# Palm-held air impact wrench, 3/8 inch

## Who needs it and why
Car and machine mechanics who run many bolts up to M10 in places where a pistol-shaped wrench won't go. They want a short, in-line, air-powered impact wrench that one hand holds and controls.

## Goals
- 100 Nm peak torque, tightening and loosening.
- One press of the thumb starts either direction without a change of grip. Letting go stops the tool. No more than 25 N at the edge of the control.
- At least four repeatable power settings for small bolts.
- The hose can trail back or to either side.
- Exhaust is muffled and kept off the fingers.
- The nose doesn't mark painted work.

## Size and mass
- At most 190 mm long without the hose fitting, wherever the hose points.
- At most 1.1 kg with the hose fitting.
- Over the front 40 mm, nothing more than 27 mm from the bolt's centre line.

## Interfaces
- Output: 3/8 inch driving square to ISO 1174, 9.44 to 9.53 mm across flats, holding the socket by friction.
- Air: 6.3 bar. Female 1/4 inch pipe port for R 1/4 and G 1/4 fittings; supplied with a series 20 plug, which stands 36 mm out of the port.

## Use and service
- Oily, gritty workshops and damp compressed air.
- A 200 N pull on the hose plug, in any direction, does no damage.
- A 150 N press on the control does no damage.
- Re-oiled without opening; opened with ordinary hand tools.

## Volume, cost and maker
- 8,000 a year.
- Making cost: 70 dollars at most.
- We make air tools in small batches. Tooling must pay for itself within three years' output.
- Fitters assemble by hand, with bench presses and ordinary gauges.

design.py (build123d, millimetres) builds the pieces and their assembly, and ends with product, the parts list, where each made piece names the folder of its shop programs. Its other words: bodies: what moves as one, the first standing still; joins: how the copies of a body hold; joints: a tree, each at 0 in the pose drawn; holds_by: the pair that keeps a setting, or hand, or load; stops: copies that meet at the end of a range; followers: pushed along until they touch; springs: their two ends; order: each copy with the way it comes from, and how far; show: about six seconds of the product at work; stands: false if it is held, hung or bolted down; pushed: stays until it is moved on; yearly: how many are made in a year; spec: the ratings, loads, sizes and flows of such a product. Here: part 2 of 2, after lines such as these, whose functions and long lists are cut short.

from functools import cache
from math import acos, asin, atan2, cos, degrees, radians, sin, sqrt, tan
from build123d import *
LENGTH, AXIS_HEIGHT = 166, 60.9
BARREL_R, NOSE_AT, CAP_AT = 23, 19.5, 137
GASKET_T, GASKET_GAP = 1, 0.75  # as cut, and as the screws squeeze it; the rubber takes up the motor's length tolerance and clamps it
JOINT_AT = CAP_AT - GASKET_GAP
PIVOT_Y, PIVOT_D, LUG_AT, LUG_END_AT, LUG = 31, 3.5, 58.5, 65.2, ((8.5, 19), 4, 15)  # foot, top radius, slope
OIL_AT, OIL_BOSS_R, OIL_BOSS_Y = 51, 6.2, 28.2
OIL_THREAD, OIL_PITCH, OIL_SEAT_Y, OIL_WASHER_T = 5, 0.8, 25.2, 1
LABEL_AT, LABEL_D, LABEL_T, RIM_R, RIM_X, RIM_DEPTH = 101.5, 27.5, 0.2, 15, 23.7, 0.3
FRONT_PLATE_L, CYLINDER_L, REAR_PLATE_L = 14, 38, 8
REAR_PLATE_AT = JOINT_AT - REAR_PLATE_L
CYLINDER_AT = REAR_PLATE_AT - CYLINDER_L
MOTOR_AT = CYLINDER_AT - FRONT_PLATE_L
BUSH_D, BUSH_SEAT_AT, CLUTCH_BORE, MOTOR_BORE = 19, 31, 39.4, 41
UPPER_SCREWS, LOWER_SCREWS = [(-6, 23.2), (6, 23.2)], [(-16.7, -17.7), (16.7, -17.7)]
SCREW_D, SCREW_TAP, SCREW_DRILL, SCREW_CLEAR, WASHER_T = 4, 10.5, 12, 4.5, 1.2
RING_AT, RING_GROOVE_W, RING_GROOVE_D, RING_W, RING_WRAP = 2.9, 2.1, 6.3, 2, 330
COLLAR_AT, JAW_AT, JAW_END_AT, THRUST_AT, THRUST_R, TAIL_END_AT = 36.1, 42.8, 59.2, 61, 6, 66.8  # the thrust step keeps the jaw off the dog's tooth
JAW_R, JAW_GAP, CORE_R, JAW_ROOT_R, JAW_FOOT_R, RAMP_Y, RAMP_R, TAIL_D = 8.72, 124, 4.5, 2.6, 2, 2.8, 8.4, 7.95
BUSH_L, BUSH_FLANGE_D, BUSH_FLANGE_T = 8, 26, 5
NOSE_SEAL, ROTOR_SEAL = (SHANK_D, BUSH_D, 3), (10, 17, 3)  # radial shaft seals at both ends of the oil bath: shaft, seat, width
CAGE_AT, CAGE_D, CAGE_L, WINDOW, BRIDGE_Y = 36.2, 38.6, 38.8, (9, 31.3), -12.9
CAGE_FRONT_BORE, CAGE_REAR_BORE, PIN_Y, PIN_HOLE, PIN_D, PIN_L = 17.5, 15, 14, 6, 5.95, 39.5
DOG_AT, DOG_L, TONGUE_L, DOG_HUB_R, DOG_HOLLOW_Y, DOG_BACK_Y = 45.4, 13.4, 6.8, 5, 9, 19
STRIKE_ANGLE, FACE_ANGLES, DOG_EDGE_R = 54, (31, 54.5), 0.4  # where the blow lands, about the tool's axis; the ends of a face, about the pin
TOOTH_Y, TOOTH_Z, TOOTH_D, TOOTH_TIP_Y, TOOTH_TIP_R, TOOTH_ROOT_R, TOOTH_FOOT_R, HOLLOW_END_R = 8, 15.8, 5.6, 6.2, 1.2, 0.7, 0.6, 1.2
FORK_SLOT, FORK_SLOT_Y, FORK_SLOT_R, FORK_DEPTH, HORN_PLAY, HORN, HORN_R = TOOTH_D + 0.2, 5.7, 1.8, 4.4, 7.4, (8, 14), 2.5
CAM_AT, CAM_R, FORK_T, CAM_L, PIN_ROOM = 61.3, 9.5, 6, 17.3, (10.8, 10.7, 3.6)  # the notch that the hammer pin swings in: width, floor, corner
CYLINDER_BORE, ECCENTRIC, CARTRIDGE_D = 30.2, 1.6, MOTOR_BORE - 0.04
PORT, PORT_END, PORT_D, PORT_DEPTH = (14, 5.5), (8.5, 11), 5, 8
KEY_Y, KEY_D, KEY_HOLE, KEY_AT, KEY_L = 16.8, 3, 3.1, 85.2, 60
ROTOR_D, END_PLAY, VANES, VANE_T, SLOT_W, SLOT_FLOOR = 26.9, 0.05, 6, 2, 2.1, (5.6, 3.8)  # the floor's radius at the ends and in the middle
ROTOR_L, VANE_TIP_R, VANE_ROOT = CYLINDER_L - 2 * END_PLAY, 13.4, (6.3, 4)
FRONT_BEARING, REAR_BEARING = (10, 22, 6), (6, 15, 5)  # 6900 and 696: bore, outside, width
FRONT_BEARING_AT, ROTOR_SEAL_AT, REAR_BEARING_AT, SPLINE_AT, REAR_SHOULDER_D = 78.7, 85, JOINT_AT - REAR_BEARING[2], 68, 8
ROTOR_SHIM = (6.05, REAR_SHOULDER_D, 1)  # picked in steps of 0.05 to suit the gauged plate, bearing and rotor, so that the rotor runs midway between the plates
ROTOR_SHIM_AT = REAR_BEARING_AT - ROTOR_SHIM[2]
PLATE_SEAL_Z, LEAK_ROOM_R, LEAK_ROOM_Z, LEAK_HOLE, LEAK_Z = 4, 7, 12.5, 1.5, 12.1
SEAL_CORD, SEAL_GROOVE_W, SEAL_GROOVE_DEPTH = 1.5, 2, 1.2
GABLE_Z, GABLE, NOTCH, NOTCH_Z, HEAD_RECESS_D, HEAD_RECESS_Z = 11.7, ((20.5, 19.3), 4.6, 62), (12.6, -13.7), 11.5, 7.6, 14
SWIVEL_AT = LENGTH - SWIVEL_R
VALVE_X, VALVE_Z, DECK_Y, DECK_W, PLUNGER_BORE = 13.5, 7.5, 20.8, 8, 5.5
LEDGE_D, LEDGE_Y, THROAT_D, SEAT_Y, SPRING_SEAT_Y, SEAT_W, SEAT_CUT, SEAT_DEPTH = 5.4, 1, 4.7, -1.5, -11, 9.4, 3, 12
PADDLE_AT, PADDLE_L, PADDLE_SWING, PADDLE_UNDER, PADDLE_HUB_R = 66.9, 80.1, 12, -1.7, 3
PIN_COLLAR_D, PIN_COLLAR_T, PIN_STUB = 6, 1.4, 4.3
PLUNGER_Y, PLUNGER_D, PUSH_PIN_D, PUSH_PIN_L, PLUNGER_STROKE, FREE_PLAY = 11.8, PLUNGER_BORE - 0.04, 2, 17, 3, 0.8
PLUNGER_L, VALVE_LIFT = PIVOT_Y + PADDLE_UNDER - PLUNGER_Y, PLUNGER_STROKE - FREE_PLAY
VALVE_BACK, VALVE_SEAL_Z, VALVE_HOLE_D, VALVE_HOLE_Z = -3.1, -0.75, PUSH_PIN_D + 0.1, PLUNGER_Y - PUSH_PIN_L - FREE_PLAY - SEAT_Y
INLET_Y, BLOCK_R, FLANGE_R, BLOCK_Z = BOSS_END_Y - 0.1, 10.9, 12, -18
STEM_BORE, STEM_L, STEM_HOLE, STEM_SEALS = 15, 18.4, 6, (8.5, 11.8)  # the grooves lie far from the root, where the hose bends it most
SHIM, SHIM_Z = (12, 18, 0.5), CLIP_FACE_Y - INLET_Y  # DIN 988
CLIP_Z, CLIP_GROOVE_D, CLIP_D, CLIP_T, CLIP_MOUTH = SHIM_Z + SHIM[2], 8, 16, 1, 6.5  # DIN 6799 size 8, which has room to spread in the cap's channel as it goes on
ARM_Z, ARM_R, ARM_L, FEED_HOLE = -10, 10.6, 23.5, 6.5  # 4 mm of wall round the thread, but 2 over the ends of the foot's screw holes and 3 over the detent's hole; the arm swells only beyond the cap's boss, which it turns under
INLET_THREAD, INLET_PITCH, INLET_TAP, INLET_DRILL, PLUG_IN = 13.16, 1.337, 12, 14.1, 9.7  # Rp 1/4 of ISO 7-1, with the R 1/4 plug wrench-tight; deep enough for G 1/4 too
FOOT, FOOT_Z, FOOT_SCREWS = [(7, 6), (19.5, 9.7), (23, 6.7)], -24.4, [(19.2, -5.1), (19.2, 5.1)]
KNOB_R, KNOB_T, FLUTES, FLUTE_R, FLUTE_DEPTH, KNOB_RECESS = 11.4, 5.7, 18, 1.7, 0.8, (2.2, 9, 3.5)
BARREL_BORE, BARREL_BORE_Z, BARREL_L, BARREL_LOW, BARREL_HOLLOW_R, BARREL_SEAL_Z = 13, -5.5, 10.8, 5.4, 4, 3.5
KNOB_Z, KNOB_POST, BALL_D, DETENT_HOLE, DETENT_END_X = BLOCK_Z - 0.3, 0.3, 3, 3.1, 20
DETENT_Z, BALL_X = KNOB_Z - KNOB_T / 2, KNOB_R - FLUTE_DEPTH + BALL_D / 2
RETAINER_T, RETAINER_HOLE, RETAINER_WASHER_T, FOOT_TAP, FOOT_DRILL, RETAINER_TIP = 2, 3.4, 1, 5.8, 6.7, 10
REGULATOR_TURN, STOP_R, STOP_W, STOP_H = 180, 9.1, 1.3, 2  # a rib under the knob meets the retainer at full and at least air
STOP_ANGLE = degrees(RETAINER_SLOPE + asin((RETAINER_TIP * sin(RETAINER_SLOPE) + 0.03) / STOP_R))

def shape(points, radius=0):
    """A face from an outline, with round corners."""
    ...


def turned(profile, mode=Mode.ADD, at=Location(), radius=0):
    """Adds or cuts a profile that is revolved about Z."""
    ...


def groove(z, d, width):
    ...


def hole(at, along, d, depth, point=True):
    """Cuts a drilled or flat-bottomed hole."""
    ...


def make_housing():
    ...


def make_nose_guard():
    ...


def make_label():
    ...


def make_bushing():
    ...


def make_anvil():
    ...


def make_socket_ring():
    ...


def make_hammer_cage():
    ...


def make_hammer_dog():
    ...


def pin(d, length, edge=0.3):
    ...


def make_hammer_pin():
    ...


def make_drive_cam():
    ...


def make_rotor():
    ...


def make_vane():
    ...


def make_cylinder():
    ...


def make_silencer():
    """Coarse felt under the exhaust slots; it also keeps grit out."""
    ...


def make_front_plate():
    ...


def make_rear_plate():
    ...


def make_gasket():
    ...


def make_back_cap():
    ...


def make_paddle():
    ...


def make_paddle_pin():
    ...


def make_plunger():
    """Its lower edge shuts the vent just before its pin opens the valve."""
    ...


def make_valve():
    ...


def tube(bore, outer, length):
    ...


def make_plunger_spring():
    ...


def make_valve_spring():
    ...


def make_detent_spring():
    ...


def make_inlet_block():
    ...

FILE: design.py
def knob_body():
    """The fluted knob, which is also the detent's wheel."""
    with BuildPart() as knob:
        with BuildSketch():
            Circle(KNOB_R + 0.05)
            with PolarLocations(KNOB_R - FLUTE_DEPTH + FLUTE_R + 0.05, FLUTES):
                Circle(FLUTE_R, mode=Mode.SUBTRACT)
        extrude(amount=-KNOB_T, taper=1)
        inner, outer, depth = KNOB_RECESS
        turned([(inner, -KNOB_T - 1), (outer, -KNOB_T - 1), (outer - 0.5, depth - KNOB_T), (inner + 0.5, depth - KNOB_T)], Mode.SUBTRACT, radius=0.6)
        turned([(0, -KNOB_T), (inner, -KNOB_T), (inner - KNOB_POST, -KNOB_T - KNOB_POST), (0, -KNOB_T - KNOB_POST)])  # takes the air's thrust to the retainer
        with BuildSketch(Plane.XZ.rotated((0, 0, STOP_ANGLE))):
            with Locations((STOP_R, -KNOB_T)):
                Rectangle(STOP_W, STOP_H, align=(Align.MIN, Align.MAX))
        revolve(axis=Axis.Z, revolution_arc=360 - REGULATOR_TURN - 2 * STOP_ANGLE)
    return knob.part

def barrel(r):
    """The regulator's hollow barrel. Its slanted top covers more of the inlet as it turns."""
    with BuildPart() as valve:
        turned([(0, 0), (r[0], 0), (r[1], BARREL_L + 1), (BARREL_HOLLOW_R + 0.4, BARREL_L + 1), (BARREL_HOLLOW_R, 0.8), (BARREL_HOLLOW_R - 0.6, 0.2), (0, 0.2)])
        split(bisect_by=Plane((0, 0, (BARREL_L + BARREL_LOW) / 2), z_dir=(BARREL_L - BARREL_LOW, 0, BARREL_BORE)), keep=Keep.BOTTOM)
    return valve.part


def make_regulator():
    with BuildPart() as regulator:
        add(barrel([BARREL_BORE / 2 - 0.03] * 2))
        groove(BARREL_SEAL_Z, BARREL_BORE - 2 * SEAL_GROOVE_DEPTH, SEAL_GROOVE_W)
        add(knob_body())
    return regulator.part


def retainer_outline():
    return shape([(-RETAINER_TIP, 0), *[(x, -y) for x, y in FOOT[1:]], *FOOT[:0:-1]], 3)


def make_retainer_plate():
    with BuildPart() as plate:
        with BuildSketch():
            add(retainer_outline())
            with Locations(*FOOT_SCREWS):
                Circle(RETAINER_HOLE / 2, mode=Mode.SUBTRACT)
        extrude(amount=RETAINER_T)
    return plate.part


# Bought parts
def make_hose_plug():
    """Series 20 quick-connect plug with an R 1/4 thread; Z starts at the port's mouth."""
    with BuildPart() as plug:
        with BuildSketch(Plane.XY.offset(7.5)):
            RegularPolygon(7, 6, major_radius=False, rotation=-15)
        extrude(amount=6)
        turned([(0, 7.5), (7, 7.5), (8.2, 8.2), (8.2, 12.8), (7, 13.5), (0, 13.5)], Mode.INTERSECT)
        turned([(0, -PLUG_IN), (INLET_THREAD / 2 - 0.7, -PLUG_IN), (INLET_THREAD / 2, 0.7 - PLUG_IN), (INLET_THREAD / 2, 4), (6.2, 4.4), (6.2, 7.5), (6.5, 13.5), (6.5, 18.2),
                (5.3, 19.4), (5.3, 20.9), (6.5, 22.1), (6.5, 23.8), (5.5, 26.5), (5.5, 35.3), (5, 36), (0, 36)])
        hole((0, 0, -PLUG_IN), (0, 0, 1), 7.5, 36 + PLUG_IN)
    return plug.part


def screw(d, length, head_d, head_h, key=0, edge=0.4, slots=2):
    """With a key: a knurled socket head. Else a head with one slot or a cross."""
    with BuildPart() as body:
        with Locations((0, 0, -length)):
            add(pin(d, length + head_h / 2, 0.12 * d))
        Cylinder(head_d / 2, head_h, align=(Align.CENTER, Align.CENTER, Align.MIN))
        fillet(body.edges().sort_by(Axis.Z)[-1], edge)
        with BuildSketch(Plane.XY.offset(head_h)):
            if key:
                RegularPolygon(key / 2, 6, major_radius=False)
                with PolarLocations(head_d / 2, 24):
                    Rectangle(0.25, 0.25, rotation=45)
            else:
                with PolarLocations(0, slots, angular_range=180):
                    Rectangle(2 * d / slots, d / 4)
        extrude(amount=-(0.7 if key else 0.5) * head_h, mode=Mode.SUBTRACT)
    return body.part


def shaft_seal(shaft, seat, width):
    """Its lip points to +Z, toward the oil."""
    lip, rim = shaft / 2 - 0.15, seat / 2 + 0.05
    with BuildPart() as seal:
        turned([(lip + 0.8, 0), (rim, 0), (rim, width), (rim - 1, width), (rim - 1, 1), (lip + 1.4, 1), (lip + 0.8, width - 0.4), (lip + 0.3, width - 0.4), (lip, width - 0.9)])
    return seal.part


def o_ring(bore, cord=SEAL_CORD):
    return Torus((bore + cord) / 2, cord / 2)


def make_clip():
    with BuildPart() as clip:
        add(tube(CLIP_GROOVE_D, CLIP_D, CLIP_T))
        jaw = [(0, CLIP_MOUTH / 2), (3, CLIP_MOUTH / 2), (10, CLIP_MOUTH / 2 + 1.2)]
        extrude(shape([*[(x, -y) for x, y in jaw], *jaw[::-1]]), CLIP_T, mode=Mode.SUBTRACT)
    return clip.part


def spot(x, y=0, z=0):
    """A point of the product, given from the anvil's tip and the tool's axis."""
    return [x, y, z + AXIS_HEIGHT]


def on_axis(x, y=0, z=0):
    return Plane(spot(x, y, z), x_dir=(0, 1, 0), z_dir=(1, 0, 0)).location


def on_inlet(x=0, y=0, z=0):
    return spot(SWIVEL_AT + x, y, INLET_Y + z)

def vane_reach(angle):
    """How far a vane slides out until a corner of its tip meets the bore; the angle counts from the sealing line."""
    side = VANE_T / 2 + ECCENTRIC * abs(sin(radians(angle)))
    return sqrt((CYLINDER_BORE / 2) ** 2 - side ** 2) - ECCENTRIC * cos(radians(angle)) - VANE_TIP_R - 0.01


DOG_ROCK, ANVIL_ANGLE, GEARING = 8, 15, TOOTH_Y / (PIN_Y - TOOTH_Y)
HAMMER_LAG, DOG_SWING = DOG_ROCK / GEARING, (HORN_PLAY + degrees((FORK_SLOT - TOOTH_D) / 2 / TOOTH_Y)) * GEARING  # the swing includes the tooth's backlash
LET_GO = JAW_GAP / 2 - STRIKE_ANGLE
BLOWS = [-LET_GO - ANVIL_ANGLE, 360 + LET_GO - ANVIL_ANGLE]  # the anvil's turn in the cage, up to the next blow each way
VANE_ANGLES = [360 * k / VANES - HAMMER_LAG for k in range(VANES)]
SIDES = {1: ("left", -VALVE_X), 2: ("right", VALVE_X)}
VALVE_AT = CAP_AT + VALVE_Z

if __name__ == "__main__":
    vane, plunger, valve, paddle_pin = make_vane(), make_plunger(), make_valve(), make_paddle_pin()
    washer, long_screw, short_screw, pan_screw = tube(4.1, 7, WASHER_T), screw(4, 25, 7, 4, 3), screw(4, 20, 7, 4, 3), screw(3, 8, 5.6, 2.4, edge=1.3)
    upper_seat, lower_seat, pan_seat = CAP_AT + HEAD_RECESS_Z, CAP_AT + NOTCH_Z, FOOT_Z - RETAINER_T - RETAINER_WASHER_T
    assembly = Compound(children=[
        on_axis(0) * make_housing(),  # Housing-1
        on_axis(0) * make_nose_guard(),  # Nose guard-1
        Location(spot(LABEL_AT, RIM_DEPTH - RIM_X), (90, 0, 0)) * make_label(),  # Label-1
        Location(spot(OIL_AT, 0, OIL_SEAT_Y)) * tube(5.3, 10, OIL_WASHER_T),  # Sealing washer-1
        Location(spot(OIL_AT, 0, OIL_SEAT_Y + OIL_WASHER_T)) * screw(OIL_THREAD, 6, 9.5, 3, edge=2.3, slots=1),  # Oil screw-1
        on_axis(BUSH_SEAT_AT) * make_bushing(),  # Bushing-1
        on_axis(BUSH_SEAT_AT - BUSH_L - NOSE_SEAL[2]) * shaft_seal(*NOSE_SEAL),  # Nose seal-1
        on_axis(0) * Rot(0, 0, ANVIL_ANGLE) * make_anvil(),  # Anvil-1
        on_axis(RING_AT) * o_ring(6),  # Socket O-ring-1
        on_axis(RING_AT) * make_socket_ring(),  # Socket ring-1
        on_axis(CAGE_AT) * make_hammer_cage(),  # Hammer cage-1
        on_axis(CAGE_AT, 0, PIN_Y) * make_hammer_pin(),  # Hammer pin-1
        on_axis(DOG_AT, 0, PIN_Y) * Rot(0, 0, DOG_ROCK) * make_hammer_dog(),  # Hammer dog-1
        on_axis(CAM_AT) * Rot(0, 0, -HAMMER_LAG) * make_drive_cam(),  # Drive cam-1
        on_axis(SPLINE_AT) * Rot(0, 0, -HAMMER_LAG) * make_rotor(),  # Rotor-1
        *[on_axis(CYLINDER_AT + CYLINDER_L / 2) * Rot(0, 0, a) * Plane.ZY.location * Pos(0, vane_reach(a), -VANE_T / 2) * vane for a in VANE_ANGLES],  # Vane
        on_axis(CYLINDER_AT) * make_cylinder(),  # Cylinder-1
        on_axis(CYLINDER_AT + END_PLAY) * make_silencer(),  # Silencer-1
        on_axis(MOTOR_AT) * make_front_plate(),  # Front plate-1
        on_axis(MOTOR_AT + PLATE_SEAL_Z) * o_ring(38.5),  # Plate O-ring-1
        on_axis(ROTOR_SEAL_AT + ROTOR_SEAL[2]) * Rot(0, 180, 0) * shaft_seal(*ROTOR_SEAL),  # Rotor seal-1
        on_axis(JOINT_AT) * Rot(0, 180, 0) * make_rear_plate(),  # Rear plate-1
        on_axis(FRONT_BEARING_AT) * tube(FRONT_BEARING[0], 13.8, FRONT_BEARING[2]),  # Front bearing inner-1
        on_axis(FRONT_BEARING_AT) * tube(13.9, *FRONT_BEARING[1:]),  # Front bearing outer-1
        on_axis(ROTOR_SHIM_AT) * tube(*ROTOR_SHIM),  # Rotor shim-1
        on_axis(REAR_BEARING_AT) * tube(REAR_BEARING[0], 8.9, REAR_BEARING[2]),  # Rear bearing inner-1
        on_axis(REAR_BEARING_AT) * tube(9, *REAR_BEARING[1:]),  # Rear bearing outer-1
        on_axis(KEY_AT, 0, KEY_Y) * pin(KEY_D, KEY_L),  # Motor pin-1
        on_axis((JOINT_AT + CAP_AT - GASKET_T) / 2) * make_gasket(),  # Gasket-1
        on_axis(CAP_AT) * make_back_cap(),  # Back cap-1
        *[on_axis(x, *p) * washer for x, places in ((upper_seat, UPPER_SCREWS), (lower_seat, LOWER_SCREWS)) for p in places],  # Lock washer
        *[on_axis(upper_seat + WASHER_T, *p) * long_screw for p in UPPER_SCREWS],  # Long screw
        *[on_axis(lower_seat + WASHER_T, *p) * short_screw for p in LOWER_SCREWS],  # Short screw
        on_axis(PADDLE_AT, 0, PIVOT_Y) * make_paddle(),  # Paddle-1
        *[on_axis(x, 0, PIVOT_Y) * paddle_pin for x in (LUG_END_AT + PIN_COLLAR_T / 2, CAP_AT + GABLE_Z - PIN_COLLAR_T / 2)],  # Paddle pin
        *[Location(spot(VALVE_AT, y, PLUNGER_Y)) * plunger for _, y in SIDES.values()],  # Plunger
        *[Location(spot(VALVE_AT, y, LEDGE_Y)) * make_plunger_spring() for _, y in SIDES.values()],  # Plunger spring
        *[Location(spot(VALVE_AT, y, SEAT_Y)) * valve for _, y in SIDES.values()],  # Valve
        *[Location(spot(VALVE_AT, y, SEAT_Y + VALVE_SEAL_Z)) * o_ring(3.5, 2) for _, y in SIDES.values()],  # Valve O-ring
        *[Location(spot(VALVE_AT, y, SPRING_SEAT_Y)) * make_valve_spring() for _, y in SIDES.values()],  # Valve spring
        Location(on_inlet()) * make_inlet_block(),  # Inlet block-1
        *[Location(on_inlet(z=z)) * o_ring(12.5) for z in STEM_SEALS],  # Swivel O-ring
        Location(on_inlet(z=SHIM_Z)) * tube(*SHIM),  # Swivel washer-1
        Location(on_inlet(z=CLIP_Z)) * make_clip(),  # Swivel clip-1
        Location(on_inlet(z=KNOB_Z)) * make_regulator(),  # Regulator-1
        Location(on_inlet(z=KNOB_Z + BARREL_SEAL_Z)) * o_ring(10.5),  # Regulator O-ring-1
        Location(on_inlet(BALL_X, 0, DETENT_Z)) * Sphere(BALL_D / 2),  # Detent ball-1
        Location(on_inlet(BALL_X + BALL_D / 2, 0, DETENT_Z), (0, 90, 0)) * make_detent_spring(),  # Detent spring-1
        Location(on_inlet(z=FOOT_Z - RETAINER_T)) * make_retainer_plate(),  # Retainer plate-1
        *[Location(on_inlet(x, y, pan_seat)) * tube(3.1, 5.6, RETAINER_WASHER_T) for x, y in FOOT_SCREWS],  # Retainer washer
        *[Location(on_inlet(x, y, pan_seat), (180, 0, 0)) * pan_screw for x, y in FOOT_SCREWS],  # Retainer screw
        Location(on_inlet(ARM_L, 0, ARM_Z), (0, 90, 0)) * make_hose_plug(),  # Hose plug-1
    ])

X, Z = [1, 0, 0], [0, 0, 1]
BACK, DOWN = [-1, 0, 0], [0, 0, -1]
VANE_WAYS = {f"vane {k + 1}": [0, -sin(radians(a)), cos(radians(a))] for k, a in enumerate(VANE_ANGLES)}


def made(folder, material, finish, **more):
    return {"folder": folder, "material": material, "finish": finish, **more}


def male(d, pitch, start, end):
    return [{"male": True, "d": d, "pitch": pitch, "from": [0, 0, start], "to": [0, 0, end]}]


def put(names, way=None, travel=0):
    return {"put": names.split(", "), **({"from": way, "travel": travel} if way else {})}


product = {
    "name": "Butterfly air impact wrench, 3/8 inch",
    "yearly": 8000,
    "stands": False,
    "spec": {
        "grams": 1020,
        "mates": [["Inlet block-1", "G1/4"]],
        "loads": [{"joint": "anvil", "newton_metres": 100}, {"joint": "paddle", "newtons": 150}, *[{"in": name, "bar": 6.3} for name in ("Inlet block-1", "Back cap-1", "Cylinder-1")]],
        "work": [{"drive": "paddle", "by": "finger", "out": "left valve", "travel": VALVE_LIFT, "newtons": 16}],
        "flows": [{"of": "air", "bar": 6.3, "in": on_inlet(ARM_L + 34, 0, ARM_Z), "out": spot(REAR_PLATE_AT - 3, way * PORT[0], PORT[1]),
                   "open": {"paddle": -way * PADDLE_SWING}, "shut": {"paddle": 0}, "bore": 4} for way in (-1, 1)],
    },
    "pieces": {
        "Housing": made("housing", "aluminium A380", "polished aluminium"),
        "Nose guard": made("nose_guard", "rubber NBR", "black rubber"),
        "Label": made("label", "PET", "black plastic"),
        "Bushing": made("bushing", "phosphor bronze", "bronze"),
        "Anvil": made("anvil", "alloy steel 42CrMo4", "steel"),
        "Socket ring": made("socket_ring", "spring steel", "blackened steel", flexible=True),
        "Hammer cage": made("hammer_cage", "alloy steel 42CrMo4", "steel"),
        "Hammer pin": made("hammer_pin", "case-hardening steel 16MnCr5", "steel"),
        "Hammer dog": made("hammer_dog", "alloy steel 42CrMo4", "steel"),
        "Drive cam": made("drive_cam", "alloy steel 42CrMo4", "steel"),
        "Rotor": made("rotor", "alloy steel 42CrMo4", "steel"),
        "Vane": made("vane", "phenolic laminate", "#7a4a26 plastic"),
        "Cylinder": made("cylinder", "sintered steel", "steel"),
        "Silencer": made("silencer", "felt", "grey felt"),
        "Front plate": made("front_plate", "aluminium 6061-T6", "aluminium"),
        "Rear plate": made("rear_plate", "aluminium 6061-T6", "aluminium"),
        "Gasket": made("gasket", "rubber NBR", "black rubber"),
        "Back cap": made("back_cap", "aluminium A380", "polished aluminium"),
        "Paddle": made("paddle", "aluminium 6061-T6", "aluminium"),
        "Paddle pin": made("paddle_pin", "cold-heading steel C10C", "zinc steel"),
        "Plunger": made("plunger", "case-hardening steel 16MnCr5", "steel"),
        "Plunger spring": made("plunger_spring", "stainless steel 304", "stainless steel"),
        "Valve": made("valve", "brass C360", "brass"),
        "Valve spring": made("valve_spring", "stainless steel 304", "stainless steel"),
        "Inlet block": made("inlet_block", "aluminium A380", "#d9a02a paint"),
        "Regulator": made("regulator", "zinc", "zinc"),
        "Detent spring": made("detent_spring", "spring steel", "steel"),
        "Retainer plate": made("retainer_plate", "steel C45", "blackened steel"),
        "Oil screw": {"bought": "slotted pan head screw ISO 1580 M5x6", "material": "steel", "finish": "blackened steel", "threads": male(OIL_THREAD, OIL_PITCH, 0, -6)},
        "Sealing washer": {"bought": "NYLON M5"},
        "Hose plug": {"bought": "quick-connect air plug, series 20, R1/4", "material": "steel", "finish": "chrome", "threads": male(INLET_THREAD, INLET_PITCH, -PLUG_IN, 4)},
        "Nose seal": {"bought": "radial shaft seal G 13x19x3 NBR", "material": "rubber NBR", "finish": "black rubber"},
        "Rotor seal": {"bought": "radial shaft seal G 10x17x3 NBR", "material": "rubber NBR", "finish": "black rubber"},
        "Front bearing inner": {"bought": "BEARING 6900"},
        "Front bearing outer": {"bought": "BEARING 6900"},
        "Rear bearing inner": {"bought": "BEARING 696"},
        "Rear bearing outer": {"bought": "BEARING 696"},
        "Rotor shim": {"bought": "shim ring 6x8x1, selected at assembly from 0.8 to 1.2", "material": "spring steel", "finish": "steel"},
        "Motor pin": {"bought": "ISO2338 3x60"},
        "Lock washer": {"bought": "spring lock washer DIN 7980 4", "material": "spring steel", "finish": "steel"},
        "Long screw": {"bought": "ISO4762 M4x25"},
        "Short screw": {"bought": "ISO4762 M4x20"},
        "Retainer screw": {"bought": "ISO7045 M3x8"},
        "Retainer washer": {"bought": "spring lock washer DIN 7980 3", "material": "spring steel", "finish": "steel"},
        "Swivel clip": {"bought": "DIN6799 8"},
        "Swivel washer": {"bought": "shim ring DIN 988 12x18x0.5", "material": "spring steel", "finish": "steel"},
        "Detent ball": {"bought": "BALL 3"},
        "Socket O-ring": {"bought": "ORING 6x1.5"},
        "Plate O-ring": {"bought": "ORING 38.5x1.5"},
        "Valve O-ring": {"bought": "ORING 3.5x2"},
        "Swivel O-ring": {"bought": "ORING 12.5x1.5"},
        "Regulator O-ring": {"bought": "ORING 10.5x1.5"},
    },
    "bodies": {
        "frame": ["Housing-1"],
        "paddle": ["Paddle-1"],
        **{f"{side} plunger": [f"Plunger-{k}"] for k, (side, _) in SIDES.items()},
        **{f"{side} valve": [f"Valve-{k}", f"Valve O-ring-{k}"] for k, (side, _) in SIDES.items()},
        "rotor": ["Rotor-1", "Drive cam-1", "Rotor shim-1", "Front bearing inner-1", "Rear bearing inner-1"],
        **{name: [f"Vane-{k + 1}"] for k, name in enumerate(VANE_WAYS)},
        "cage": ["Hammer cage-1", "Hammer pin-1"],
        "dog": ["Hammer dog-1"],
        "anvil": ["Anvil-1", "Socket O-ring-1", "Socket ring-1"],
        "inlet": ["Inlet block-1", "Swivel O-ring-1", "Swivel O-ring-2", "Swivel clip-1", "Detent spring-1", "Retainer plate-1",
                  "Retainer washer-1", "Retainer washer-2", "Retainer screw-1", "Retainer screw-2", "Hose plug-1"],
        "regulator": ["Regulator-1", "Regulator O-ring-1"],
        "ball": ["Detent ball-1"],
    },
    "joins": [
        ["Bushing-1", "Housing-1", "press"], ["Nose guard-1", "Housing-1", "snap"], ["Label-1", "Housing-1", "glue"],
        ["Nose seal-1", "Housing-1", "press"], ["Rotor seal-1", "Front plate-1", "press"], ["Rear bearing inner-1", "Rotor-1", "press"],
        ["Front bearing outer-1", "Front plate-1", "press"], ["Rear bearing outer-1", "Rear plate-1", "press"],
        ["Socket ring-1", "Anvil-1", "snap"], ["Swivel clip-1", "Inlet block-1", "snap"],
    ],
    "joints": [
        {"name": "paddle", "type": "hinge", "on": "frame", "moves": "paddle", "at": spot(PADDLE_AT, 0, PIVOT_Y), "axis": X, "range": [-PADDLE_SWING, PADDLE_SWING], "holds_by": "hand"},  # let go, it is centred by the plungers' springs
        *[{"name": f"{side} plunger", "type": "slide", "on": "frame", "moves": f"{side} plunger", "at": spot(VALVE_AT, y, DECK_Y), "axis": Z, "range": [-PLUNGER_STROKE, PLUNGER_STROKE]} for side, y in SIDES.values()],
        *[{"name": f"{side} valve", "type": "slide", "on": "frame", "moves": f"{side} valve", "at": spot(VALVE_AT, y, SEAT_Y), "axis": Z, "range": [-VALVE_LIFT, 0]} for side, y in SIDES.values()],
        {"name": "motor", "type": "hinge", "on": "frame", "moves": "rotor", "at": spot(CYLINDER_AT), "axis": X},
        *[{"name": name, "type": "slide", "on": "rotor", "moves": name, "at": spot(CYLINDER_AT + CYLINDER_L / 2), "axis": way, "holds_by": "load",
           "range": [-vane_reach(a), 2 * ECCENTRIC + 0.1 - vane_reach(a)]} for a, (name, way) in zip(VANE_ANGLES, VANE_WAYS.items())],
        {"name": "hammer", "type": "hinge", "on": "rotor", "moves": "cage", "at": spot(CAM_AT + 9), "axis": X, "range": [-HORN_PLAY - HAMMER_LAG, HORN_PLAY - HAMMER_LAG]},
        {"name": "dog", "type": "hinge", "on": "cage", "moves": "dog", "at": spot(DOG_AT + DOG_L / 2, 0, PIN_Y), "axis": X, "range": [-DOG_SWING - DOG_ROCK, DOG_SWING - DOG_ROCK]},
        {"name": "anvil", "type": "hinge", "on": "cage", "moves": "anvil", "at": spot(COLLAR_AT + 4), "axis": X, "range": BLOWS},  # one cycle, from release to the next blow
        {"name": "swivel", "type": "hinge", "on": "frame", "moves": "inlet", "at": on_inlet(z=6), "axis": Z, "holds_by": ["Swivel O-ring-1", "Back cap-1"]},
        {"name": "regulator", "type": "hinge", "on": "inlet", "moves": "regulator", "at": on_inlet(z=KNOB_Z + 3), "axis": Z, "range": [0, REGULATOR_TURN], "holds_by": ["Detent ball-1", "Regulator-1"]},
        {"name": "detent", "type": "slide", "on": "inlet", "moves": "ball", "at": on_inlet(BALL_X, 0, DETENT_Z), "axis": X, "range": [0, FLUTE_DEPTH]},
    ],
    "stops": [
        *[{"joint": "paddle", "at": at, "between": ["Paddle-1", "Housing-1"]} for at in (-PADDLE_SWING, PADDLE_SWING)],
        *[{"joint": "regulator", "at": at, "between": ["Regulator-1", "Retainer plate-1"]} for at in (0, REGULATOR_TURN)],
    ],
    "followers": [
        *[{"joint": f"{side} plunger", "between": [f"Plunger-{k}", "Paddle-1"], "toward": 1} for k, (side, _) in SIDES.items()],
        *[{"joint": f"{side} valve", "between": [f"Valve-{k}", f"Plunger-{k}"], "toward": 1} for k, (side, _) in SIDES.items()],
        *[{"joint": name, "between": [f"Vane-{k + 1}", "Cylinder-1"], "toward": 1} for k, name in enumerate(VANE_WAYS)],  # thrown out by air and speed, not by a spring
        {"joint": "dog", "between": ["Hammer dog-1", "Anvil-1"], "pushed": True},  # the anvil's back tips it in; the motor's torque also rocks it out after each blow
        {"joint": "hammer", "between": ["Hammer dog-1", "Drive cam-1"], "pushed": True},
        {"joint": "detent", "between": ["Detent ball-1", "Regulator-1"], "toward": -1},
    ],
    "springs": [
        *[{"copy": f"Plunger spring-{k}", "from": ["frame", spot(VALVE_AT, y, LEDGE_Y)], "to": [f"{side} plunger", spot(VALVE_AT, y, PLUNGER_Y)]} for k, (side, y) in SIDES.items()],
        *[{"copy": f"Valve spring-{k}", "from": ["frame", spot(VALVE_AT, y, SPRING_SEAT_Y)], "to": [f"{side} valve", spot(VALVE_AT, y, SEAT_Y + VALVE_BACK)]} for k, (side, y) in SIDES.items()],
        {"copy": "Detent spring-1", "from": ["ball", on_inlet(BALL_X + BALL_D / 2, 0, DETENT_Z)], "to": ["inlet", on_inlet(DETENT_END_X, 0, DETENT_Z)]},
    ],
    "order": [
        put("Housing-1"),
        put("Bushing-1", X, 123),

        {"group": "clutch", "steps": [
            put("Hammer cage-1"),
            {"put": ["Drive cam-1"], "path": [[-13, 0, 0], [0, 0, 35]]},
            put("Hammer dog-1", VANE_WAYS["vane 1"], 20),
            put("Hammer pin-1", X, 45),
            put("Anvil-1", BACK, 35)]},
        put("@clutch", X, 143),

        {"group": "motor", "steps": [
            put("Rear plate-1"),
            put("Rear bearing outer-1, Rear bearing inner-1", X, 10),
            {"group": "shaft", "steps": [put("Rotor-1"), put("Rotor shim-1", X, 8)]},
            put("@shaft", BACK, 15),
            *[put(f"Vane-{k + 1}", way, 12) for k, way in enumerate(VANE_WAYS.values())],
            put("Cylinder-1", BACK, 63),
            {"group": "front", "steps": [
                put("Front plate-1"),
                put("Rotor seal-1", BACK, 15),
                put("Front bearing outer-1, Front bearing inner-1", BACK, 12),
                put("Plate O-ring-1", BACK, 15)]},
            put("@front", BACK, 25),
            put("Motor pin-1", X, 65),
            put("Silencer-1", Z, 10)]},
        put("@motor", X, 78),
        put("Gasket-1", X, 12),
        put("Paddle pin-1", X, 8),
        put("Paddle-1", X, 8),
        put("Paddle pin-2", X, 8),
        {"group": "inlet", "steps": [
            put("Inlet block-1"),
            put("Swivel O-ring-1", Z, 15),
            put("Swivel O-ring-2", Z, 12),
            put("Detent spring-1", BACK, 35),
            put("Detent ball-1", BACK, 30),
            {"group": "knob", "steps": [put("Regulator-1"), put("Regulator O-ring-1", Z, 12)]},
            put("@knob", DOWN, 20),
            put("Retainer plate-1", DOWN, 5),
            put("Retainer washer-1, Retainer washer-2", DOWN, 5),
            put("Retainer screw-1, Retainer screw-2", DOWN, 12),
            put("Hose plug-1", X, 14)]},  # made up with thread sealant
        {"group": "cap", "steps": [
            put("Back cap-1"),
            *[step for k in SIDES for step in (
                {"group": f"poppet {k}", "steps": [put(f"Valve-{k}"), put(f"Valve O-ring-{k}", Z, 5), put(f"Valve spring-{k}", DOWN, 5)]},
                {"put": [f"@poppet {k}"], "path": [[0, 0, -1.2], [-15, 0, 0]]},  # squeezed as one in tweezers
                put(f"Plunger spring-{k}", Z, 30),
                put(f"Plunger-{k}", Z, 35))],
            {"put": ["Swivel washer-1"], "path": [[0, 0, 1.2], [-30, 0, 0]]},
            put("@inlet", DOWN, 22),
            put("Swivel clip-1", BACK, 30)]},
        put("@cap", X, 20),  # the plungers are held down as they pass under the paddle
        put("Lock washer-1, Lock washer-2, Lock washer-3, Lock washer-4", X, 12),
        put("Long screw-1, Long screw-2, Short screw-1, Short screw-2", X, 32),
        put("Nose seal-1", BACK, 28),
        put("Sealing washer-1", Z, 10),  # the clutch is filled with oil first
        put("Oil screw-1", Z, 15),
        put("Nose guard-1", BACK, 40),
        put("Socket O-ring-1", BACK, 8),
        put("Socket ring-1", BACK, 8),
        put("Label-1", [0, -1, 0], 5),
    ],
    "show": [
        {"move": {"paddle": -PADDLE_SWING}, "seconds": 0.5},
        {"move": {"motor": -BLOWS[1], "anvil": BLOWS[1]}, "seconds": 1.2, "steady": True},
        {"move": {"motor": -1080}, "seconds": 1.2, "steady": True},
        {"move": {"paddle": PADDLE_SWING}, "seconds": 0.6},
        {"move": {"motor": BLOWS[1] - BLOWS[0] - 1080, "anvil": BLOWS[0]}, "seconds": 1, "steady": True},
        {"move": {"motor": 0}, "seconds": 1.2, "steady": True},
        {"move": {"paddle": 0, "swivel": 60, "regulator": 100}, "seconds": 1},
    ],
}
